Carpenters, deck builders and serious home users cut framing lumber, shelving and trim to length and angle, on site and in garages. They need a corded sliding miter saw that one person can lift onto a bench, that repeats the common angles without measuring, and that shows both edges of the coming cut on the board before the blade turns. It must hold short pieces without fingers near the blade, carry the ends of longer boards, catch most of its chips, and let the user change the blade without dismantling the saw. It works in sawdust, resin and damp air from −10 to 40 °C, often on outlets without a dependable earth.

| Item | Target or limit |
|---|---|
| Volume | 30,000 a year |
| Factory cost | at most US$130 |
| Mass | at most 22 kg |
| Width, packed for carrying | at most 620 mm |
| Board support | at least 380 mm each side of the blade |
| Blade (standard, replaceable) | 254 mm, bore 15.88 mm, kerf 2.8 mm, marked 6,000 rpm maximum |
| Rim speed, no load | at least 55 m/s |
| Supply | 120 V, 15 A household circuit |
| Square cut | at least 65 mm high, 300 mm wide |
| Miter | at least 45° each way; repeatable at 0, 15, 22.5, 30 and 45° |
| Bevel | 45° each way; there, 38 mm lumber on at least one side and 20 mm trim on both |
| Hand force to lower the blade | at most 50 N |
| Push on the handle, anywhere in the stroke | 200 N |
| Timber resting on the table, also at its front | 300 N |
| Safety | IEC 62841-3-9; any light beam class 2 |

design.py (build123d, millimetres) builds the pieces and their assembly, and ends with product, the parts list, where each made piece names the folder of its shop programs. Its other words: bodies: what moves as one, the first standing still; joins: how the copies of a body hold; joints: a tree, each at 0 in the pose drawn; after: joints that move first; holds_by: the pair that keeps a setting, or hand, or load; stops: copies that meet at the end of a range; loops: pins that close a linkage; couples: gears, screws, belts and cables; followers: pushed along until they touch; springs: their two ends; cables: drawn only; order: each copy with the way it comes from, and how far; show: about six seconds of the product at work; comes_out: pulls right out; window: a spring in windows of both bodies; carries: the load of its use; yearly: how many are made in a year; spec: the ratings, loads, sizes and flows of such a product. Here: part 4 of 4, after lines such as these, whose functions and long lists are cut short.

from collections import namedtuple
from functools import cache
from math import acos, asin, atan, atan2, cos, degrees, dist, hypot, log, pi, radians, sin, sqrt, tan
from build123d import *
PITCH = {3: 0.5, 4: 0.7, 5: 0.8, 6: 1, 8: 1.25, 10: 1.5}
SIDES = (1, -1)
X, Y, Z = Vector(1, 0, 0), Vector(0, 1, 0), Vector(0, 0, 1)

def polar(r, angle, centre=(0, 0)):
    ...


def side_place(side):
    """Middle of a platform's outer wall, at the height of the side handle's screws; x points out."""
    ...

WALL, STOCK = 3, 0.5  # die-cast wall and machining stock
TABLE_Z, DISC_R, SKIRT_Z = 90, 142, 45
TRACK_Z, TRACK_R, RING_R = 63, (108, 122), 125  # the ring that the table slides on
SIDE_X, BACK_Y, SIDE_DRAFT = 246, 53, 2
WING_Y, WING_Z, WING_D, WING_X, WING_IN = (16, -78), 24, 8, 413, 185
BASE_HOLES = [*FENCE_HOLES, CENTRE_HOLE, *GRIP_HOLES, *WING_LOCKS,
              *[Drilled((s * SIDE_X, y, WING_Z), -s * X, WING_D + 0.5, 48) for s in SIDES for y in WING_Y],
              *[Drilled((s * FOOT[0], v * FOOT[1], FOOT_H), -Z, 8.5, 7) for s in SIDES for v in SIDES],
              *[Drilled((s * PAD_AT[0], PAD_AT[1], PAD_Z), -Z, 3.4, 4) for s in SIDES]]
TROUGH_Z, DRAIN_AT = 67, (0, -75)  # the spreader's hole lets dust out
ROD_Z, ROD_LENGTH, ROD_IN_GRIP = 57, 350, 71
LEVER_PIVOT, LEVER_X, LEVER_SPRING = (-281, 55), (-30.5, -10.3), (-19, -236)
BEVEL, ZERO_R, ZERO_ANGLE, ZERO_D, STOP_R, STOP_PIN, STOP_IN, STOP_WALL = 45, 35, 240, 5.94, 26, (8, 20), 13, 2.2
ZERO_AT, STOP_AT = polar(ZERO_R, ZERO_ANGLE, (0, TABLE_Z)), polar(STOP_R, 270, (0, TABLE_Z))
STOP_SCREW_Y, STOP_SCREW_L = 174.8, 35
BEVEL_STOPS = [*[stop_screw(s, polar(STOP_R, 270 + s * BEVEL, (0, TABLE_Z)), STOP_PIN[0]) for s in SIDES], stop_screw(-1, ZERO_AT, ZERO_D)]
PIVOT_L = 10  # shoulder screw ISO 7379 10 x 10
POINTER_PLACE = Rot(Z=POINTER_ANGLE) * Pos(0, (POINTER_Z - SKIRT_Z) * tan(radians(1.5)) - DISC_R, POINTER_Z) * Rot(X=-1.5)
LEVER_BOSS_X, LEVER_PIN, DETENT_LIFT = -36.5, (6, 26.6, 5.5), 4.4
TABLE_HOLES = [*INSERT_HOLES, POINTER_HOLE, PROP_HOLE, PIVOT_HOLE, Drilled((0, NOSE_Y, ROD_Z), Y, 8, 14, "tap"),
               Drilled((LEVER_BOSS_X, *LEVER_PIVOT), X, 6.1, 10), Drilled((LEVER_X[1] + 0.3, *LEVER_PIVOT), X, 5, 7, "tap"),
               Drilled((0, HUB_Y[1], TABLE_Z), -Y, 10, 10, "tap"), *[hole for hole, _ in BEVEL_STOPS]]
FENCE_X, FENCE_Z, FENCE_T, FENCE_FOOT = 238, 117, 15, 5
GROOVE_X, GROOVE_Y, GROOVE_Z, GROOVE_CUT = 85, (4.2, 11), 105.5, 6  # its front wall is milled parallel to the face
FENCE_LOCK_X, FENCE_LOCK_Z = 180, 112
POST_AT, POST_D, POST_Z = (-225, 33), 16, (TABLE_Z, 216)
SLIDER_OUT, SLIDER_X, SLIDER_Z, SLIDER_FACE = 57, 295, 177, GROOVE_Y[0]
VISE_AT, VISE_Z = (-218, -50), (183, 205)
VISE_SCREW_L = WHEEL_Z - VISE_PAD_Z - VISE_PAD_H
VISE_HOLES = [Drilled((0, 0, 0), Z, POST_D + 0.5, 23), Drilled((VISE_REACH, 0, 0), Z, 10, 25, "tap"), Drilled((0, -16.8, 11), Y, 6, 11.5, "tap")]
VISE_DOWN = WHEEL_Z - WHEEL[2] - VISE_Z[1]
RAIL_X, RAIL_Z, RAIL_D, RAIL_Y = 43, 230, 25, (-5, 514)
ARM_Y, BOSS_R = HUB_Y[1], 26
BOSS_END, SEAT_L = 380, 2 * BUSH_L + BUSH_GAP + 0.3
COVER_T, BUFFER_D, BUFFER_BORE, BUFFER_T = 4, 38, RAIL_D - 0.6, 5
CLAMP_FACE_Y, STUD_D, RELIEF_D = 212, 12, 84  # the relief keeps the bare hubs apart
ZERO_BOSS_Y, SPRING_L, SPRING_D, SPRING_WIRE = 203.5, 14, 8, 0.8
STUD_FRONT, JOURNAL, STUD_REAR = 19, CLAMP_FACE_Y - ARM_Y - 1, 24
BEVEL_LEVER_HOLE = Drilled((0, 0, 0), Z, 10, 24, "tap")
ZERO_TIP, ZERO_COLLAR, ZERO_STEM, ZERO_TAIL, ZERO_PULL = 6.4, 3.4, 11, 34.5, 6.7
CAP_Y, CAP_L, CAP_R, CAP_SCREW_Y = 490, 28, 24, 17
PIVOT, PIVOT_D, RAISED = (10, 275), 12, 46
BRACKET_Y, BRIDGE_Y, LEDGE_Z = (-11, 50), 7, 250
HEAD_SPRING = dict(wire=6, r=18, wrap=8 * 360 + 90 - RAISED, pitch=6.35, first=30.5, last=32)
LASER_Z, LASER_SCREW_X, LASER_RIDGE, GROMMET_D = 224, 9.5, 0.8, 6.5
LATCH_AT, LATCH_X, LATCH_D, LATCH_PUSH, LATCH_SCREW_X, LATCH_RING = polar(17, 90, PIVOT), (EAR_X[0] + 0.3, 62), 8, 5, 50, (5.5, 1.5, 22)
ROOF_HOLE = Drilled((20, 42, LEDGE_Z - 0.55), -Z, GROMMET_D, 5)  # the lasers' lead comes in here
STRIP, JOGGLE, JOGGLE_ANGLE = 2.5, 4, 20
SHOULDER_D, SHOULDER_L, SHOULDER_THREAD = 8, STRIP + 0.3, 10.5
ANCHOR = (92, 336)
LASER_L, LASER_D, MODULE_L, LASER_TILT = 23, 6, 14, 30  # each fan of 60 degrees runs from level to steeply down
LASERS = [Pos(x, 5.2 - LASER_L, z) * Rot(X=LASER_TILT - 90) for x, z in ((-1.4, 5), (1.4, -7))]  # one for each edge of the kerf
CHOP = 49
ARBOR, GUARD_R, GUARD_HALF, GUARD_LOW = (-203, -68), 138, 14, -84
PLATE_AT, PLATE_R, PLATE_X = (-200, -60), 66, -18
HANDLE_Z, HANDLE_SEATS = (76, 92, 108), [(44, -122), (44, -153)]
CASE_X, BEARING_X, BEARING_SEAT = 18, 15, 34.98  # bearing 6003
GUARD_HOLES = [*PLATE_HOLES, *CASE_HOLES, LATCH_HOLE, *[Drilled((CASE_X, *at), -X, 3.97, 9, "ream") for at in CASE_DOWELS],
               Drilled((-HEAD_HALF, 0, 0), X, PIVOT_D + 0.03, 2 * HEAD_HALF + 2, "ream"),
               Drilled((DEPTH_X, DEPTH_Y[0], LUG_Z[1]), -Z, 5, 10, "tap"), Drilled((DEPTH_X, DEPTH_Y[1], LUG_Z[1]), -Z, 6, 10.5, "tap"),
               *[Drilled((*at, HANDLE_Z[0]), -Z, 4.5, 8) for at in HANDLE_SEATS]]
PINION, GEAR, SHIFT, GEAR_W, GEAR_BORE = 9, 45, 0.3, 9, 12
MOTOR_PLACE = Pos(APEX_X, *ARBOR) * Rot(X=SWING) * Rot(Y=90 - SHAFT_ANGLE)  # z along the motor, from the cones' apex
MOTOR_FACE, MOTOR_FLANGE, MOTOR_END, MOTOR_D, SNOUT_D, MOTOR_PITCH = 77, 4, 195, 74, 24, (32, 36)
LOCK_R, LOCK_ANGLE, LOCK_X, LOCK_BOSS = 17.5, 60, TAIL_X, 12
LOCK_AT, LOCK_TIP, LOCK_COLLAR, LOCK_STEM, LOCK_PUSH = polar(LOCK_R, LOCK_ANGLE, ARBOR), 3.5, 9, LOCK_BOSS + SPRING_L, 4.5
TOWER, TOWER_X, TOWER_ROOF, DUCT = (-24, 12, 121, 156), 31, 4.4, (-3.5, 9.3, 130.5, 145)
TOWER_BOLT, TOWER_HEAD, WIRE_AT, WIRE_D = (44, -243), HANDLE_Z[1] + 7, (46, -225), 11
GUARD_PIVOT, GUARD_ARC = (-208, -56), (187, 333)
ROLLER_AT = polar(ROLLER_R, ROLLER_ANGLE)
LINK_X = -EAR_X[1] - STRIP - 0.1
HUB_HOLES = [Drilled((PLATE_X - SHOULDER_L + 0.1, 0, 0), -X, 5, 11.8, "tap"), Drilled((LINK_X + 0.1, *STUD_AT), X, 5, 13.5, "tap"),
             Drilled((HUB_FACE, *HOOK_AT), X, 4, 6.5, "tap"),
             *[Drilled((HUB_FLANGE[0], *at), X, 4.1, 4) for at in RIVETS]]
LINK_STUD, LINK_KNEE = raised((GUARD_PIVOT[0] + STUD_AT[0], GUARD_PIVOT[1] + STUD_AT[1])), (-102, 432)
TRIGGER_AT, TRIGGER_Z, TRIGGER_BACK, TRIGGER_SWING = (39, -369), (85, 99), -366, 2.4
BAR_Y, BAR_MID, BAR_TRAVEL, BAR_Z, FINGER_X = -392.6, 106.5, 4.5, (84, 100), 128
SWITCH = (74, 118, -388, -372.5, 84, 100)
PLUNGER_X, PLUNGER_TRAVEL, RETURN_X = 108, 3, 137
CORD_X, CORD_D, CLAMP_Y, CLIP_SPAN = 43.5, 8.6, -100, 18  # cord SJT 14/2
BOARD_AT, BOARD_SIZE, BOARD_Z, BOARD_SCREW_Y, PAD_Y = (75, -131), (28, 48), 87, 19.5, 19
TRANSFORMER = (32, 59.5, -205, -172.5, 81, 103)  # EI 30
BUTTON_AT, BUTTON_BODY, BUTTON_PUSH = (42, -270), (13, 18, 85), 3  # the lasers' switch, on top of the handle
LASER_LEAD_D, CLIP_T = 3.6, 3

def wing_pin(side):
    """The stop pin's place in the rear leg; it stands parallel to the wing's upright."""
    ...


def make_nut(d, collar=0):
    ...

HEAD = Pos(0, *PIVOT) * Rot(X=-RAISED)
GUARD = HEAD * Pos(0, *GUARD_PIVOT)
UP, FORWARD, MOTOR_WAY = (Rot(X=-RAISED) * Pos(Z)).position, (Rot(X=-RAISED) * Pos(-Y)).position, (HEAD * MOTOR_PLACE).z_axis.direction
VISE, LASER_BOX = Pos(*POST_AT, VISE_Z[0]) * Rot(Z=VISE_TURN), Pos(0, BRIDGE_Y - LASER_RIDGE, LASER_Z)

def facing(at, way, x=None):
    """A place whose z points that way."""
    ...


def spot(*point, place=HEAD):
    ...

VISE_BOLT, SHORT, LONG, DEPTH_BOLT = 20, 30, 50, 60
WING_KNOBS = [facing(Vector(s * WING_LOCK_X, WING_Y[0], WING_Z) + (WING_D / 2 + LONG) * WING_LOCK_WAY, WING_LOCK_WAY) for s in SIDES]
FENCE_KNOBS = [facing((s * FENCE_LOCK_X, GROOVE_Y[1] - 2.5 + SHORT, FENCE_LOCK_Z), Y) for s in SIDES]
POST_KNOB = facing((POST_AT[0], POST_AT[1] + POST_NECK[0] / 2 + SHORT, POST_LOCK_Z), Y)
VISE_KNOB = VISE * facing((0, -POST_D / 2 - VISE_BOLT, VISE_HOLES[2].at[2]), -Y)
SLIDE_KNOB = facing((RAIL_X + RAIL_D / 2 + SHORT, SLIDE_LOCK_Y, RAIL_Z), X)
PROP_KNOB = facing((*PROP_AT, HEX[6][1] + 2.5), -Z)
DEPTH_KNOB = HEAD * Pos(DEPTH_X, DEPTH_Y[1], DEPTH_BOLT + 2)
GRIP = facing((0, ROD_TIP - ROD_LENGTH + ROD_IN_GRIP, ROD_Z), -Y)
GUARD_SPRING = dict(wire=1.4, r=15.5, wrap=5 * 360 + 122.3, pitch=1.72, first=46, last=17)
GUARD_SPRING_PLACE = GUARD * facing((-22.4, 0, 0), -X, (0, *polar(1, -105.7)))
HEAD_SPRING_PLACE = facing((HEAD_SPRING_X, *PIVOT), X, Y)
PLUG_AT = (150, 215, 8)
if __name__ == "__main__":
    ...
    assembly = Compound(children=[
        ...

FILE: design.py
        HEAD * facing((*TOWER_BOLT, HANDLE_Z[0] - TOWER_ROOF), -Z) * make_nut(5, 1.5),  # Tower nut-1
    ])


def made(name, material, finish, **more):
    return {name: {"folder": name.lower().replace(" ", "_").replace("-", "_"), "material": material, "finish": finish, **more}}


def copies(name, *numbers):
    return [f"{name}-{n}" for n in numbers]


def ones(*names):
    return [f"{name}-1" for name in names]


def put(names, way=None, travel=40, **more):
    return {"put": [names] if isinstance(names, str) else names, **({"from": way, "travel": travel} if way else {}), **more}

def group(name, way, travel, *steps):
    return [{"group": name, "steps": list(steps)}, put(f"@{name}", way, travel)]


def thumbscrew(name, on, place, out, down=0):
    return {"name": name, "type": "screw", "on": on, "moves": name, "at": place.position, "axis": place.z_axis.direction, "pitch": 1,
            "range": [-360 * down, 360 * out], "comes_out": True}


def moulded_on(insert, way, travel, *covers):
    return group(f"{covers[0]} on its insert", way, travel, put(insert), *[put(cover, way) for cover in covers])


def knob_on(number, place):
    return moulded_on(BOLTS[number - 1], place.z_axis.direction, 35, f"Knob-{number}")


def wire(d, colour, *stations):
    """A cable through stations (body, point); a bare point is the head's."""
    stations = [s if isinstance(s[0], str) else ("head", spot(*s)) for s in stations]
    points = [Vector(at) for _, at in stations]
    ways = [b - a for a, b in zip(points[:1] + points, points[1:] + points[-1:])]
    return {"d": d, "finish": f"{colour} rubber", "through": [[body, at, way.normalized()] for (body, _), at, way in zip(stations, points, ways)]}


def male(d, start, end, pitch=None):
    return {"male": True, "d": d, "pitch": pitch or PITCH[d], "from": [0, 0, start], "to": [0, 0, end]}


def tapped(holes):
    return [{"male": False, "d": h.d, "pitch": PITCH[h.d], "from": Vector(h.at),
             "to": Vector(h.at) + Vector(h.along) * h.depth} for h in holes if h.kind == "tap"]


def legs(spring, place):
    tip = polar(spring["last"], spring["wrap"] + 90, polar(spring["r"], spring["wrap"]))
    return spot(spring["r"], -spring["first"], 0, place=place), spot(*tip, spring["pitch"] * spring["wrap"] / 360, place=place)


ALLOY, NYLON, HEADED = "aluminium A380", "PA6-GF30", "cold-heading steel C10C"
GREY, BLACK_PLASTIC, RED, BLACK_STEEL = "#93a4a6 paint", "#1b1b1d plastic", "#d8382a plastic", "blackened steel"
MOTOR_NAME = "universal motor 120 V 15 A 1800 W 24000 rpm, double insulated, with fan, brake winding, suppression capacitor and 9-tooth spiral bevel pinion"
SWITCH_NAME = "trigger switch 125 V 20 A, two-pole, with brake contact and screw terminals"
BUTTON_NAME = "push switch 125 V 1 A, latching on and off"
HANDS = [(1, "right", 1), (2, "left", -1)]
BOLTS = [*copies("Long knob bolt", 1, 2, 3), *copies("Knob bolt", 1, 2, 3, 4), "Vise bolt-1"]
MITER, SLIDE, WING_TRAVEL = 51.5, (BOSS_END + BUFFER_T - CAP_Y, ARM_Y - COVER_T - BRACKET_Y[1] - BUFFER_T), (-138, 13.3)
HEAD_LEGS, GUARD_LEGS = legs(HEAD_SPRING, HEAD_SPRING_PLACE), legs(GUARD_SPRING, GUARD_SPRING_PLACE)
MID, BOARD_TOP, MOTOR_TERMINALS = HANDLE_Z[1], BOARD_Z + 1.6, HEAD * MOTOR_PLACE * Pos(-36.7, 3, 137)
LINE = [(SWITCH[0], -377, MID + 3 * s) for s in SIDES]  # the switch's line terminals; those of the motor and its brake lie on its top
LASER_LEAD = [(BOARD_AT[0], -90, MID), (BOARD_AT[0], -80, MID), (72, -60, 80), (60, -35, 56),
              *[("carriage", at) for at in ((50, 14, 320), (38, 42, 306), (22, 44, 285), (*ROOF_HOLE.at[:2], 258), (*ROOF_HOLE.at[:2], 242), (6, 26, 227),
                                            (0, 14, LASER_Z), (0, 4, LASER_Z))]]
CABLES = [  # double insulated, with a two-pin plug and no earth wire, on the supply's 15 A breaker
    wire(CORD_D, "black", ("frame", Vector(PLUG_AT) - 30 * X), ("frame", (95, 235, 4.3)), ("frame", (80, 280, 25)), ("bevel arm", (100, 290, 150)),
         ("bevel arm", (106, 280, 260)), ("carriage", (75, 215, 350)), (CORD_X + 8, 10, MID + 8), (CORD_X, -50, MID), (CORD_X, -82, MID),
         (CORD_X, CLAMP_Y - 8, MID - 3)),
    # cord to switch; switch to motor and brake, down through the housing's tower
    *[wire(2.4, colour, (CORD_X, CLAMP_Y - 8, MID - 3 + s), *[(x, y, MID + 2 * s) for x, y in ((32, -116), (30, -150), (30, -355), (30, -371), (42, -377))],
           end) for s, colour, end in zip(SIDES, ("black", "white"), LINE)],
    *[wire(2.4, colour, (96 + 8 * k, -378, SWITCH[5]), *[(x, y, MID + 11) for x, y in ((92 + 8 * k, -371), (66, -368), (48, -364), (44, -356))],
           *[(x, y, MID + 4 + 2.5 * k) for x, y in ((44, -340), (44, -312), (55, -280), (58, -255), (58, -236))],
           *[(WIRE_AT[0] + x, WIRE_AT[1] + 2.6 * k, z) for x, z in ((6, 92), (0, 82), (2, 73))], ("head", spot(0, 2.6 * k, 0, place=MOTOR_TERMINALS)))
      for k, colour in ((-1, "black"), (0, "white"), (1, "brown"))],
    # line to the lasers' switch, on to the transformer, and back to neutral
    wire(1.4, "black", LINE[0], *[(x, y, MID + 6) for x, y in ((42, -377), (30, -371), (30, -355), (30, -300))], (BUTTON_AT[0], BUTTON_AT[1] - 9, MID)),
    wire(1.4, "black", (BUTTON_AT[0], BUTTON_AT[1] + 9, MID), (34, -252, MID + 4), (34, -218, MID + 4), (38, TRANSFORMER[2], MID + 4)),
    wire(1.4, "white", LINE[1], *[(x, y, MID - 5) for x, y in ((42, -377), (30, -371), (30, -355), (30, -222))], (35, TRANSFORMER[2], MID)),
    # transformer to board; board to each laser, in a sleeve outside the handle
    *[wire(1.2, "yellow", (52 + 3 * s, TRANSFORMER[3], MID + 4), (60, -164 - s, MID + 4), (BOARD_AT[0] + 10 * s, BOARD_AT[1] - PAD_Y - 4, MID + 4),
           (BOARD_AT[0] + 10 * s, BOARD_AT[1] - PAD_Y, BOARD_TOP)) for s in SIDES],
    *[wire(1, colour, (BOARD_AT[0] + 10 * s, BOARD_AT[1] + PAD_Y, BOARD_TOP), (BOARD_AT[0] + 9 * s, -107, MID + 2), (BOARD_AT[0] + s, -97, MID),
           *LASER_LEAD, ("carriage", spot(s, 0, MODULE_L, place=LASER_BOX * place))) for s, colour in zip(SIDES, ("red", "blue")) for place in LASERS],
    wire(LASER_LEAD_D, "black", *LASER_LEAD[:-2]),
]

product = {
    "name": "10-inch dual-bevel sliding compound miter saw with twin laser",
    "yearly": 30000,
    "pieces": {
        **made("Base", ALLOY, GREY, threads=tapped(BASE_HOLES)), **made("Table", ALLOY, GREY, threads=tapped(TABLE_HOLES)),
        **made("Fence", ALLOY, "#b4bcbd paint"), **made("Left sliding fence", ALLOY, GREY), **made("Right sliding fence", ALLOY, GREY),
        **made("Bevel arm", ALLOY, GREY), **made("Rail cap", ALLOY, GREY), **made("Pivot bracket", ALLOY, GREY),
        **made("Upper guard", ALLOY, GREY, threads=tapped(GUARD_HOLES)), **made("Gear case", ALLOY, GREY),
        **made("Guard hub", ALLOY, GREY, threads=tapped(HUB_HOLES)), **made("Vise arm", ALLOY, "black paint", threads=tapped(VISE_HOLES)),
        **made("Bevel lever", ALLOY, "black paint", threads=tapped([BEVEL_LEVER_HOLE])), **made("Vise pad", "zinc", "chrome"),
        **made("Side handle", NYLON, "#2c2e32 plastic"), **made("Corner pad", "ABS", BLACK_PLASTIC), **made("Kerf insert", "ABS", "#1d5c96 plastic"),
        **made("Miter pointer", "ABS", RED), **made("Bevel pointer", "ABS", RED), **made("Detent lever", NYLON, BLACK_PLASTIC), **made("Grip core", NYLON, RED),
        **made("Grip sleeve", "rubber", "#38383a rubber"), **made("Knob", NYLON, BLACK_PLASTIC), **made("Trench knob", NYLON, BLACK_PLASTIC),
        **made("Handwheel", NYLON, BLACK_PLASTIC), **made("Bearing cover", NYLON, BLACK_PLASTIC), **made("Cord clamp", NYLON, BLACK_PLASTIC),
        **made("Laser housing", "ABS", RED), **made("Laser window", "PC", "clear"), **made("Motor housing", NYLON + " V0", BLACK_PLASTIC),
        **made("Lower handle", NYLON + " V0", BLACK_PLASTIC), **made("Upper handle", NYLON + " V0", BLACK_PLASTIC), **made("Trigger", NYLON, RED),
        **made("Lock-off bar", NYLON, RED), **made("Guard frame", "PC", BLACK_PLASTIC), **made("Guard shell", "PC", "clear"),
        **made("Dust elbow", "rubber", "black rubber"), **made("Left bag panel", "fabric", "black fabric"), **made("Right bag panel", "fabric", "black fabric"),
        **made("Bag cuff", "fabric", "black fabric"), **made("Buffer", "rubber", "black rubber"), **made("Left wing", "structural steel S355", "black paint"),
        **made("Right wing", "structural steel S355", "black paint"), **made("Vise post", "steel C45", BLACK_STEEL),
        **made("Rail", "bearing steel 100Cr6", "chrome"), **made("Spring sleeve", "acetal (POM)", BLACK_PLASTIC), **made("Link", "steel DC01", "black paint"),
        **made("Anchor plate", "steel DC01", "black paint"), **made("Depth stop", "steel DC01", "black paint"),
        **made("Mounting plate", "steel DC01", "black paint"), **made("Vise screw", HEADED, "zinc steel", threads=[male(10, -2, -VISE_SCREW_L)]),
        **made("Bevel stud", HEADED, "zinc steel", threads=[male(10, -2, -STUD_FRONT), male(10, 33, 31 + STUD_REAR)]), **made("Zero pin", HEADED, "zinc steel"),
        **made("Lever pin", HEADED, BLACK_STEEL, threads=[male(5, -LEVER_PIN[1], -sum(LEVER_PIN[1:]))]),
        **made("Shoulder screw", HEADED, BLACK_STEEL, threads=[male(5, -SHOULDER_L, -SHOULDER_L - SHOULDER_THREAD)]),
        **made("Arbor", "alloy steel 42CrMo4", "steel"), **made("Flange", "steel C45", BLACK_STEEL), **made("Lock pin", HEADED, "zinc steel"),
        **made("Roller", "acetal (POM)", BLACK_PLASTIC), **made("Bearing spacer", "acetal (POM)", BLACK_PLASTIC),
        **made("Head spring", "spring steel", BLACK_STEEL), **made("Guard spring", "spring steel", BLACK_STEEL), **made("Spring", "spring steel", "steel"),
        **made("Spindle lock", HEADED, "zinc steel"), **made("Laser board", "FR4", "green plastic"), "Lock button": {"bought": "DIN1587 M5"},
        "Cap screw": {"bought": "ISO4762 M6x16", "finish": BLACK_STEEL}, "Rail screw": {"bought": "ISO4026 M6x6"},
        "Insert screw": {"bought": "ISO10642 M3x8", "finish": BLACK_STEEL}, "Small screw": {"bought": "ISO7045 M4x10", "finish": BLACK_STEEL},
        "Spring screw": {"bought": "ISO7045 M4x12", "finish": BLACK_STEEL}, "Thread lock screw": {"bought": "ISO7045 M5x10", "finish": BLACK_STEEL},
        "Case screw": {"bought": "ISO7045 M5x12"}, "Motor screw": {"bought": "ISO7045 M5x16"}, "Depth screw": {"bought": "ISO7045 M5x35"},
        "Short tapping screw": {"bought": "TAPPING 2.9x9.5"}, "Tapping screw": {"bought": "TAPPING 4.2x13"},
        "Handle screw": {"bought": "TAPPING 4.2x22", "finish": BLACK_STEEL}, "Mount screw": {"bought": "TAPPING 4.2x32"},
        "Vise bolt": {"bought": f"ISO4017 M6x{VISE_BOLT}"}, "Knob bolt": {"bought": f"ISO4017 M6x{SHORT}"}, "Long knob bolt": {"bought": f"ISO4017 M6x{LONG}"},
        "Trench screw": {"bought": f"ISO4017 M6x{DEPTH_BOLT}"}, "Lock rod": {"bought": f"ROD M8x{ROD_LENGTH}"}, "Stud nut": {"bought": "ISO7040 M10"},
        "Anchor nut": {"bought": "ISO7040 M5"}, "Depth nut": {"bought": "ISO4032 M5"}, "Zero pin nut": {"bought": "DIN466 M5", "finish": BLACK_STEEL},
        "Trench nut": {"bought": "flat knurled lock nut M6, 20 x 5", "material": "steel", "finish": BLACK_STEEL, "threads": [male(6, 0, 5) | {"male": False}]},
        "Bevel lining": {"bought": "moulded brake lining ring 93 x 81 x 1.5", "material": "plastic", "finish": BLACK_PLASTIC, "grams": 5},
        "Lever washer": {"bought": "ISO7089 M10"}, "Rivet": {"bought": "RIVET 4x4.8", "finish": "aluminium"},
        "Bevel stop": {"bought": "ISO2338 8x20"}, "Dowel": {"bought": "ISO2338 4x10"}, "Pivot pin": {"bought": "ISO2338 12x100"},
        "Pivot screw": {"bought": "ISO4026 M6x6"}, "Lock pin screw": {"bought": "ISO4026 M4x6"}, "Lock pin ring": {"bought": "ORING 5.5x1.5"},
        "Stop screw": {"bought": f"ISO4026 M5x{STOP_SCREW_L}"}, "Stop nut": {"bought": "ISO4032 M5"}, "Plate screw": {"bought": "ISO7045 M5x10"},
        "Laser adjusting screw": {"bought": "ISO7045 M3x10"}, "Laser washer": {"bought": "ISO7089 M3"}, "Laser insert": {"bought": "INSERT M3x6"},
        "Tower bolt": {"bought": "ISO7045 M5x35", "finish": BLACK_STEEL}, "Tower nut": {"bought": "ISO7040 M5"},
        "Roller axle": {"bought": "ISO2338 4x32"}, "Wing pin": {"bought": "slotted spring pin ISO 8752 3 x 14", "material": "spring steel"},
        "Plate washer": {"bought": "serrated lock washer DIN 6798 A 5.3", "material": "spring steel"},
        "Pad clip": {"bought": "push-on lock washer for a 5 mm shaft, 11.5 x 1.3", "material": "spring steel"},
        "Table pivot": {"bought": "shoulder screw ISO 7379 10 x 10, M8", "material": "steel", "threads": [male(8, -PIVOT_L, -PIVOT_L - 13)]},
        "Blade bolt": {"bought": "left-hand flange bolt M8 x 14", "material": "steel", "finish": BLACK_STEEL, "threads": [male(8, 0, -14)]},
        "Key": {"bought": "parallel key DIN 6885 A 4 x 4 x 14", "material": "steel"},
        "Main bearing outer ring": {"bought": "ball bearing 6003-2RS", "material": "steel"},
        "Main bearing inner ring": {"bought": "ball bearing 6003-2RS", "material": "steel"}, "Tail bearing outer ring": {"bought": "BEARING 608"},
        "Tail bearing inner ring": {"bought": "BEARING 608"}, "Linear bearing": {"bought": "linear ball bearing LM25UU", "material": "steel", "grams": 220},
        "Blade": {"bought": "saw blade 254 x 15.88, 40 carbide teeth, ground", "material": "steel", "finish": "steel", "grams": 650},
        "Motor": {"bought": MOTOR_NAME, "material": "steel", "grams": 2100}, "Armature": {"bought": MOTOR_NAME, "material": "steel", "grams": 90},

        "Gear": {"bought": "spiral bevel wheel, 45 teeth, module 1, case-hardened, lapped to the motor's pinion", "material": "steel"},
        "Switch": {"bought": SWITCH_NAME, "material": "plastic", "finish": BLACK_PLASTIC, "grams": 25},
        "Switch plunger": {"bought": SWITCH_NAME, "material": "plastic", "finish": RED, "grams": 1},
        "Transformer": {"bought": "safety transformer EI 30, 120 V to 6 V 1 VA, with thermal fuse", "material": "plastic", "finish": BLACK_PLASTIC,
                        "grams": 70},

        "Laser switch": {"bought": BUTTON_NAME, "material": "plastic", "finish": BLACK_PLASTIC, "grams": 4},
        "Laser button": {"bought": BUTTON_NAME, "material": "plastic", "finish": RED, "grams": 1},
        "Laser": {"bought": "line laser module 650 nm 1 mW 3.3 V, 60 degree fan, 6 x 14", "material": "brass", "finish": "brass", "grams": 2},
        "Cord sleeve": {"bought": "cord guard grommet for 8.6 mm cord", "material": "rubber", "finish": "black rubber"},
        "Grommet": {"bought": "cable grommet 4 x 6.5 for a 3 mm wall", "material": "rubber", "finish": "black rubber"},
        "Plug": {"bought": "plug NEMA 1-15 on 14 AWG cord", "material": "PVC", "finish": BLACK_PLASTIC, "grams": 30},
        "Zip": {"bought": "zip fastener no. 5, 180 long, with slider and pull", "material": "plastic", "finish": BLACK_PLASTIC, "grams": 6},
        "Bag clip": {"bought": "spring hose clip 44", "material": "spring steel", "finish": BLACK_STEEL},
    },
    "bodies": {
        "frame": ["Base-1"],
        **{f"{n} wing": [f"{n.title()} wing-1", f"Wing pin-{k}"] for k, n, _ in HANDS},
        "right fence": ["Right sliding fence-1"], "left fence": ["Left sliding fence-1"],
        **{name: [f"Knob-{k}", BOLTS[k - 1]] for k, name in ((1, "right wing lock"), (2, "left wing lock"), (3, "support foot"), (4, "right fence lock"),
                                                             (5, "left fence lock"), (6, "post lock"), (7, "slide lock"), (8, "vise lock"))},
        "vise post": ["Vise post-1"], "vise arm": ["Vise arm-1"], "vise screw": ones("Vise screw", "Handwheel", "Vise pad", "Pad clip"),
        "table": [*ones("Table", "Kerf insert", "Miter pointer", "Lever pin", "Bevel stud", "Stud nut", "Spring"),
                  *copies("Insert screw", *range(1, 7)), *copies("Stop screw", 1, 2, 3), *copies("Stop nut", 1, 2, 3), "Small screw-5"],
        "detent lever": ["Detent lever-1"], "miter grip": ones("Lock rod", "Grip core", "Grip sleeve"),
        "bevel arm": [*ones("Bevel arm", "Bevel lining", "Lever washer", "Bevel pointer", "Bearing cover", "Bevel stop"),
                      *copies("Linear bearing", 1, 2, 3, 4), *copies("Bearing spacer", 1, 2),
                      *copies("Small screw", 6, 7, 8, 9), "Spring-2"],
        "bevel lever": ["Bevel lever-1"], "zero pin": ones("Zero pin", "Zero pin nut"), "lock pin": ones("Lock pin", "Lock pin ring"),
        "carriage": [*ones("Pivot bracket", "Rail cap", "Anchor plate", "Depth stop", "Laser housing", "Laser window", "Pivot pin", "Spring sleeve",
                           "Head spring", "Anchor nut", "Pivot screw", "Lock pin screw"), *copies("Rail", 1, 2), *copies("Grommet", 1, 2),
                     *copies("Buffer", 1, 2, 3, 4), *copies("Cap screw", 5, 6), *copies("Rail screw", 1, 2, 3, 4), *copies("Laser", 1, 2),
                     *copies("Thread lock screw", 1, 2, 3), "Shoulder screw-3",
                     *copies("Laser insert", 1, 2), *copies("Laser washer", 1, 2), *copies("Laser adjusting screw", 1, 2)],
        "head": [*ones("Upper guard", "Depth screw", "Depth nut", "Main bearing outer ring", "Tail bearing outer ring", "Gear case", "Motor", "Motor housing",
                       "Dust elbow", "Right bag panel", "Left bag panel", "Bag cuff", "Bag clip", "Zip", "Mounting plate", "Guard spring", "Lower handle",
                       "Upper handle", "Switch", "Laser switch", "Transformer", "Laser board", "Cord sleeve", "Tower bolt", "Tower nut"),
                 *copies("Dowel", 1, 2), *copies("Motor screw", 1, 2, 3, 4), *copies("Plate screw", 1, 2), *copies("Case screw", 1, 2, 3, 4),
                 *copies("Plate washer", 1, 2), *copies("Short tapping screw", 3, 4), *copies("Tapping screw", 1, 2),
                 *copies("Handle screw", *range(1, 7)), *copies("Mount screw", 1, 2), *copies("Spring", 3, 4, 5), "Cord clamp-1"],
        "arbor": [*ones("Arbor", "Main bearing inner ring", "Tail bearing inner ring", "Key", "Gear", "Blade", "Blade bolt"), *copies("Flange", 1, 2)],
        "trench depth": ones("Trench screw", "Trench knob"), "trench lock": ["Trench nut-1"], "armature": ["Armature-1"], "link": ["Link-1"],
        "trigger": ["Trigger-1"], "lock-off": ["Lock-off bar-1"], "plunger": ["Switch plunger-1"], "laser button": ["Laser button-1"],
        "spindle lock": ones("Spindle lock", "Lock button"), "rollers": ["Roller axle-1", *copies("Roller", 1, 2)],
        "lower guard": [*ones("Guard hub", "Guard frame", "Guard shell", "Spring screw"), *copies("Rivet", 1, 2, 3, 4), *copies("Shoulder screw", 1, 2)],
    },
    # shoulder screws, lever pin, table pivot, set screws, those of cap, anchor, gear case and motor, and both pins' nuts are set in thread lock
    "joins": [
        *[[f"Knob-{k + 1}", bolt, "overmould"] for k, bolt in enumerate(BOLTS)],
        *[[*ones(a, b), "overmould"] for a, b in (("Trench knob", "Trench screw"), ("Handwheel", "Vise screw"), ("Grip core", "Lock rod"),
                                                  ("Grip sleeve", "Grip core"))],
        *[[*ones(a, b), "press"] for a, b in (("Bevel stop", "Bevel arm"), ("Pad clip", "Vise screw"), ("Gear", "Arbor"),
                                              ("Main bearing outer ring", "Upper guard"), ("Main bearing inner ring", "Arbor"),
                                              ("Tail bearing inner ring", "Arbor"))],
        *[[f"{piece}-{k}", other, "press"] for k, n, _ in HANDS
          for piece, other in (("Wing pin", f"{n.title()} wing-1"), ("Roller", "Roller axle-1"), ("Laser insert", "Laser housing-1"))],
        ["Dust elbow-1", "Upper guard-1", "snap"], ["Bag cuff-1", "Dust elbow-1", "clamp"],
        *[[f"Dowel-{k}", "Upper guard-1", "press"] for k in (1, 2)], *[[f"Buffer-{k}", f"Rail-{2 - k % 2}", "press"] for k in (1, 2, 3, 4)],
        *[[f"Laser-{k}", "Laser housing-1", "glue"] for k in (1, 2)], ["Laser window-1", "Laser housing-1", "glue"], ["Guard shell-1", "Guard frame-1", "weld"],
        ["Bevel lining-1", "Bevel arm-1", "glue"], ["Left bag panel-1", "Right bag panel-1", "sew"],
        *[[f"{n} bag panel-1", other, "sew"] for n in ("Left", "Right") for other in ones("Bag cuff", "Zip")], ["Bag clip-1", "Bag cuff-1", "clamp"],
    ],
    "joints": [
        {"name": "miter", "type": "hinge", "on": "frame", "moves": "table", "at": [0, 0, TRACK_Z], "axis": Z, "range": [-MITER, MITER],
         "after": {"miter lock": 360, "detent": DETENT_LIFT}, "holds_by": ones("Lock rod", "Base")},
        {"name": "miter lock", "type": "screw", "on": "table", "moves": "miter grip", "at": GRIP.position, "axis": -Y, "pitch": 1.25, "range": [0, 223 * 360],
         "comes_out": True},
        {"name": "detent", "type": "hinge", "on": "table", "moves": "detent lever", "at": [0, *LEVER_PIVOT], "axis": X, "range": [0, DETENT_LIFT]},
        # the head's weight holds the zero pin against its screw; it is pulled to tilt right. The lining runs dry on the table's milled hub
        {"name": "bevel", "type": "hinge", "on": "table", "moves": "bevel arm", "at": [0, ARM_Y, TABLE_Z], "axis": Y, "range": [-BEVEL, BEVEL],
         "after": {"bevel lock": 60, "zero pin": ZERO_PULL}, "holds_by": ones("Bevel lining", "Table")},
        {"name": "bevel lock", "type": "screw", "on": "table", "moves": "bevel lever", "at": [0, CLAMP_FACE_Y, TABLE_Z], "axis": Y, "pitch": 1.5,
         "range": [0, 15 * 360], "comes_out": True},
        {"name": "zero pin", "type": "slide", "on": "bevel arm", "moves": "zero pin", "at": [ZERO_AT[0], ARM_Y, ZERO_AT[1]], "axis": Y,
         "range": [0, ZERO_PULL]},
        {"name": "slide", "type": "slide", "on": "bevel arm", "moves": "carriage", "at": [-RAIL_X, ARM_Y, RAIL_Z], "axis": Y, "range": SLIDE,
         "after": {"slide lock": 360}, "holds_by": ["Knob bolt-4", "Rail-1"]},
        {"name": "chop", "type": "hinge", "on": "carriage", "moves": "head", "at": [0, *PIVOT], "axis": X, "range": [0, CHOP]},
        {"name": "head lock", "type": "slide", "on": "carriage", "moves": "lock pin", "at": [LATCH_X[0], *LATCH_AT], "axis": -X, "range": [0, LATCH_PUSH],
         "after": {"chop": CHOP}, "holds_by": ones("Lock pin ring", "Pivot bracket")},
        {"name": "link", "type": "hinge", "on": "carriage", "moves": "link", "at": [LINK_X - JOGGLE, *ANCHOR], "axis": X},
        {"name": "guard", "type": "hinge", "on": "head", "moves": "lower guard", "at": spot(PLATE_X, *GUARD_PIVOT), "axis": X},
        {"name": "rollers", "type": "hinge", "on": "lower guard", "moves": "rollers", "at": spot(0, *ROLLER_AT, place=GUARD), "axis": X},
        {"name": "motor", "type": "hinge", "on": "head", "moves": "armature", "at": spot(0, 0, MOTOR_FACE, place=HEAD * MOTOR_PLACE), "axis": -MOTOR_WAY},
        {"name": "blade", "type": "hinge", "on": "head", "moves": "arbor", "at": spot(BEARING_X, *ARBOR), "axis": X},
        {"name": "spindle lock", "type": "slide", "on": "head", "moves": "spindle lock", "at": spot(LOCK_X, *LOCK_AT), "axis": -X, "range": [0, LOCK_PUSH]},
        {"name": "lasers", "type": "slide", "on": "head", "moves": "laser button", "at": spot(*BUTTON_AT, HANDLE_Z[2]), "axis": -UP, "range": [0, BUTTON_PUSH],
         "holds_by": ones("Laser button", "Laser switch")},
        {"name": "lock-off", "type": "slide", "on": "head", "moves": "lock-off", "at": spot(BAR_MID, BAR_Y, HANDLE_Z[1]), "axis": X,
         "range": [-BAR_TRAVEL, BAR_TRAVEL]},
        {"name": "trigger", "type": "hinge", "on": "head", "moves": "trigger", "at": spot(*TRIGGER_AT, HANDLE_Z[1]), "axis": -UP, "range": [0, TRIGGER_SWING],
         "after": {"lock-off": BAR_TRAVEL}},
        {"name": "switch", "type": "slide", "on": "head", "moves": "plunger", "at": spot(PLUNGER_X, SWITCH[3], HANDLE_Z[1]), "axis": FORWARD,
         "range": [0, PLUNGER_TRAVEL]},
        *[{"name": f"{n} wing", "type": "slide", "on": "frame", "moves": f"{n} wing", "at": [s * SIDE_X, WING_Y[0], WING_Z], "axis": s * X,
           "range": WING_TRAVEL, "after": {f"{n} wing lock": 360},
           "holds_by": [f"Long knob bolt-{k}", f"{n.title()} wing-1"]} for k, n, s in HANDS],
        # for 45 degrees of miter with 45 of bevel, the sliding fence on that side is lifted out and its thumbscrew taken off
        *[{"name": f"{n} fence", "type": "slide", "on": "frame", "moves": f"{n} fence", "at": [s * FENCE_LOCK_X, GROOVE_Y[0], FENCE_Z], "axis": s * X,
           "range": [-SLIDER_OUT, 0], "after": {f"{n} fence lock": 360}, "holds_by": [f"Knob bolt-{k}", f"{n.title()} sliding fence-1"]} for k, n, s in HANDS],
        # the vise also swings about its post, and goes into the other socket when the head tilts toward it
        {"name": "vise post", "type": "slide", "on": "frame", "moves": "vise post", "at": [*POST_AT, FENCE_Z], "axis": Z, "range": [0, FENCE_Z - TABLE_Z + 1],
         "comes_out": True, "after": {"post lock": 360}, "holds_by": ["Knob bolt-3", "Vise post-1"]},
        {"name": "vise height", "type": "slide", "on": "vise post", "moves": "vise arm", "at": VISE.position, "axis": Z, "range": [SLIDER_Z - VISE_Z[0], 35],
         "comes_out": True, "after": {"vise lock": 360}, "holds_by": ones("Vise bolt", "Vise post")},
        {"name": "vise", "type": "screw", "on": "vise arm", "moves": "vise screw", "at": [*VISE_AT, VISE_Z[0]], "axis": Z, "pitch": 1.5,
         "range": [-VISE_DOWN / 1.5 * 360, 55 / 1.5 * 360]},
        *[thumbscrew(f"{n} wing lock", "frame", place, 38) for n, place in zip(("right", "left"), WING_KNOBS)],
        *[thumbscrew(f"{n} fence lock", "frame", place, 12) for n, place in zip(("right", "left"), FENCE_KNOBS)],
        thumbscrew("post lock", "frame", POST_KNOB, 10), thumbscrew("vise lock", "vise arm", VISE_KNOB, 10),
        thumbscrew("slide lock", "bevel arm", SLIDE_KNOB, 14),
        thumbscrew("support foot", "table", PROP_KNOB, 0, 4) | {"comes_out": False},
        thumbscrew("trench lock", "trench depth", DEPTH_KNOB, 24) | {"comes_out": False},
        thumbscrew("trench depth", "head", DEPTH_KNOB, 32, 20) | {"after": {"trench lock": 20 * 360}},
    ],
    "stops": [
        {"joint": "chop", "at": 0, "between": ones("Upper guard", "Pivot bracket")},
        {"joint": "chop", "at": CHOP, "between": ones("Depth screw", "Depth stop")},
        *[{"joint": "bevel", "at": -s * BEVEL, "between": ["Bevel stop-1", f"Stop screw-{k}"]} for k, _, s in HANDS],
        *[{"joint": f"{n} wing", "at": WING_TRAVEL[1], "between": [f"Wing pin-{k}", "Base-1"]} for k, n, _ in HANDS],
        *[{"joint": "miter", "at": s * MITER, "between": ones("Table", "Base")} for s in SIDES],
        {"joint": "slide", "at": SLIDE[0], "between": ["Buffer-4", "Bevel arm-1"]},
        {"joint": "slide", "at": SLIDE[1], "between": ["Buffer-2", "Bearing cover-1"]},
    ],
    "loops": [{"between": ["link", "lower guard"], "at": [LINK_X - STRIP / 2, *LINK_STUD], "axis": X}],
    "couples": [{"follows": "blade", "drive": "motor", "ratio": PINION / GEAR, "between": ones("Gear", "Armature")}],
    "followers": [{"joint": "switch", "between": ones("Switch plunger", "Trigger"), "toward": -1}],
    "springs": [
        {"copy": "Head spring-1", "from": ["carriage", HEAD_LEGS[0]], "to": ["head", HEAD_LEGS[1]]},
        {"copy": "Guard spring-1", "from": ["head", GUARD_LEGS[0]], "to": ["lower guard", GUARD_LEGS[1]]},
        {"copy": "Spring-1", "from": ["table", [*LEVER_SPRING, TROUGH_Z - WALL]], "to": ["detent lever", [*LEVER_SPRING, TROUGH_Z - WALL - SPRING_L]]},
        {"copy": "Spring-2", "from": ["bevel arm", [ZERO_AT[0], ARM_Y + ZERO_COLLAR + SPRING_L, ZERO_AT[1]]],
         "to": ["zero pin", [ZERO_AT[0], ARM_Y + ZERO_COLLAR, ZERO_AT[1]]]},
        {"copy": "Spring-3", "from": ["head", spot(RETURN_X, TRIGGER_BACK - SPRING_L, HANDLE_Z[1])],
         "to": ["trigger", spot(RETURN_X, TRIGGER_BACK, HANDLE_Z[1])]},
        {"copy": "Spring-4", "from": ["head", spot(BAR_MID - SPRING_L / 2, BAR_Y, HANDLE_Z[1])],
         "to": ["lock-off", spot(BAR_MID + SPRING_L / 2, BAR_Y, HANDLE_Z[1])], "window": True},
        {"copy": "Spring-5", "from": ["head", spot(LOCK_X + LOCK_BOSS, *LOCK_AT)], "to": ["spindle lock", spot(LOCK_X + LOCK_STEM, *LOCK_AT)]},
    ],
    "cables": CABLES,
    "order": [
        put("Base-1"), put(copies("Corner pad", 1, 2), Z), put(copies("Short tapping screw", 1, 2), -Z, 90),
        *[step for k, s in ((1, 1), (2, -1)) for step in (put(f"Side handle-{k}", s * X),
                                                          put(copies("Small screw", 2 * k - 1, 2 * k), side_place(s).x_axis.direction))],
        *group("table", Z, 60, put("Table-1"), put("Bevel stud-1", Y), put("Stud nut-1", path=[[0, -14, 0], [0, 0, -70]]),
               *[put(f"{piece}-{k + 1}", -hole.along) for k, (hole, _) in enumerate(BEVEL_STOPS) for piece in ("Stop screw", "Stop nut")],
               put("Spring-1", -Z), put("Detent lever-1", -Z), put("Lever pin-1", -X),
               put("Miter pointer-1", -POINTER_PLACE.y_axis.direction), put("Small screw-5", -POINTER_PLACE.y_axis.direction), *knob_on(3, PROP_KNOB)),
        put("Table pivot-1", Z), put("Kerf insert-1", Z), put(copies("Insert screw", *range(1, 7)), Z),
        *moulded_on("Lock rod-1", -Y, 290, "Grip core-1", "Grip sleeve-1"),
        put("Fence-1", Z), put(copies("Cap screw", 1, 2, 3, 4), Z),
        *group("bevel arm", Y, 70, put("Bevel arm-1"), put("Bevel lining-1", -Y), put(copies("Linear bearing", 2, 4), -Y, 200),
               put(copies("Bearing spacer", 1, 2), -Y, 140), put(copies("Linear bearing", 1, 3), -Y, 70),
               put("Bevel stop-1", -Y), put("Bearing cover-1", -Y), put("Bevel pointer-1", -Y),
               put(copies("Small screw", 6, 7, 8, 9), -Y), put("Spring-2", -Y), put("Zero pin-1", -Y), put("Zero pin nut-1", Y)),
        put("Lever washer-1", Y), put("Bevel lever-1", Y),
        *group("carriage", -Y, 360, put("Pivot bracket-1"), put("Grommet-1", -Y), put("Grommet-2", Z),
               *group("lasers", -Y, 40, put("Laser housing-1"), put(copies("Laser insert", 1, 2), Y), put(copies("Laser", 1, 2), Y),
                      put("Laser window-1", -Y)),
               put(copies("Laser washer", 1, 2), Y, 60), put(copies("Laser adjusting screw", 1, 2), Y, 60),
               *group("lock pin", X, 40, put("Lock pin-1"), put("Lock pin ring-1", -X)), put("Lock pin screw-1", Y),
               put(copies("Rail", 1, 2), Y, 70), put(copies("Rail screw", 1, 2, 3, 4), -Z), put(copies("Buffer", 1, 2), Y, 480), put("Depth stop-1", -X),
               put("Thread lock screw-3", -X)),
        put(copies("Buffer", 3, 4), Y), put("Rail cap-1", Y), put(copies("Cap screw", 5, 6), -Z), *knob_on(7, SLIDE_KNOB),
        *group("spring", Z, 60, put("Head spring-1"), put("Spring sleeve-1", X, 60)),
        *group("head", UP, 120, put("Upper guard-1"), put(ones("Main bearing outer ring", "Main bearing inner ring"), X), put("Arbor-1", -X, 80),
               put("Key-1", -FORWARD, 10), put("Gear-1", X),
               put(ones("Tail bearing outer ring", "Tail bearing inner ring"), X), put(copies("Dowel", 1, 2), X),
               *group("gear case", X, 40, put("Gear case-1"), put("Spindle lock-1", -X, 60), put("Spring-5", X), put("Lock button-1", X)),
               put(copies("Case screw", 1, 2, 3, 4), X),
               put(ones("Motor", "Armature"), MOTOR_WAY, 75, lead=-42, at=(HEAD * MOTOR_PLACE).position),
               put("Motor housing-1", MOTOR_WAY, 125), put(copies("Motor screw", 1, 2, 3, 4), MOTOR_WAY),
               put("Lower handle-1", UP), put(ones("Switch", "Switch plunger"), UP), put(ones("Laser switch", "Laser button"), UP),
               put(ones("Transformer", "Laser board", "Cord sleeve", "Lock-off bar"), UP), put("Trigger-1", UP),
               put(copies("Spring", 3, 4), UP), put("Cord clamp-1", UP), put([*copies("Short tapping screw", 3, 4), *copies("Tapping screw", 1, 2)], UP),
               put("Upper handle-1", UP), put(copies("Mount screw", 1, 2), -UP, 35), put(copies("Handle screw", *range(1, 7)), -UP),
               put("Tower nut-1", -(HEAD * MOTOR_PLACE).y_axis.direction), put("Tower bolt-1", UP),
               put("Depth nut-1", UP), put("Depth screw-1", UP), put("Trench nut-1", UP),
               *moulded_on("Trench screw-1", UP, 40, "Trench knob-1")),
        # the head goes on with its spring wound back by hand; the leads are laid before the upper handle
        put("Pivot pin-1", -X, 110), put("Pivot screw-1", Y), put("Anchor plate-1", -X), put(copies("Thread lock screw", 1, 2), -X),
        put("Flange-1", -X), put("Blade-1", path=[-7.5 * X, -220 * UP]), put("Flange-2", -X), put("Blade bolt-1", -X),
        *group("lower guard", -UP, 130, put("Guard hub-1"), *group("guard rim", -X, 30, put("Guard frame-1"), put("Guard shell-1", X, 60)),
               put(copies("Rivet", 1, 2, 3, 4), -X), put("Roller axle-1", X), put("Roller-1", X), put("Roller-2", -X),
               put("Spring screw-1", -X), put("Guard spring-1", X), put("Mounting plate-1", X, 20), put("Shoulder screw-1", X)),
        # the lower guard is lifted by hand to drive the front plate screw, as when the blade is changed
        {"group": "front screw", "steps": [put("Plate screw-2"), put("Plate washer-2", X)]}, put("@front screw", path=[-9.55 * X, 130 * UP]),
        put("Plate washer-1", -X), put("Plate screw-1", -X),
        put("Link-1", -X), put(copies("Shoulder screw", 2, 3), -X), put("Anchor nut-1", X, 12),
        put("Dust elbow-1", UP), *group("bag", Y, 40, put("Bag cuff-1"), put("Left bag panel-1", -X), put("Right bag panel-1", X), put("Zip-1", -Z),
                                        put("Bag clip-1", -Y)),
        put("Right wing-1", X, 80), put("Left wing-1", -X, 80), put(copies("Wing pin", 1, 2), -wing_pin(1).z_axis.direction),
        *knob_on(1, WING_KNOBS[0]), *knob_on(2, WING_KNOBS[1]),
        put(ones("Right sliding fence", "Left sliding fence"), Z, 20), *knob_on(4, FENCE_KNOBS[0]), *knob_on(5, FENCE_KNOBS[1]),
        put("Vise post-1", Z), *knob_on(6, POST_KNOB),

        *group("vise", Z, 50, put("Vise arm-1"), *moulded_on("Vise screw-1", Z, 90, "Handwheel-1"), put("Vise pad-1", -Z), put("Pad clip-1", -Z)),
        *knob_on(8, VISE_KNOB), put("Plug-1", Z),
    ],

    "show": [
        {"light": True, "move": {"lasers": BUTTON_PUSH, "slide lock": 360}, "seconds": 0.4}, {"move": {"slide": -100, "lock-off": BAR_TRAVEL}, "seconds": 1},
        {"move": {"trigger": TRIGGER_SWING}, "seconds": 0.3},
        {"move": {"chop": CHOP, "motor": 3600}, "seconds": 1.2}, {"move": {"slide": SLIDE[1], "motor": 9000}, "seconds": 1.5, "steady": True},
        {"move": {"chop": 0, "motor": 10800, "trigger": 0}, "seconds": 1},
        {"move": {"slide": 0, "lock-off": 0, "miter lock": 360, "detent": DETENT_LIFT, "bevel lock": 60, "zero pin": ZERO_PULL}, "seconds": 0.6},
        {"move": {"miter": 30, "bevel": -30}, "seconds": 1.2},
    ],
    "carries": [{"on": ["Table-1"], "newtons": 300}],
    "spec": {
        "volts": 120, "watts": 1800, "size": [834, None, None], "grams": 20200,
        "work": [{"drive": "motor", "by": "motor", "out": "blade", "travel": 72, "newtons": 1900, "rated": 660}],
        "loads": [{"joint": "chop", "newtons": 200}, {"joint": "blade", "newton_metres": 2.3}],
    },
}
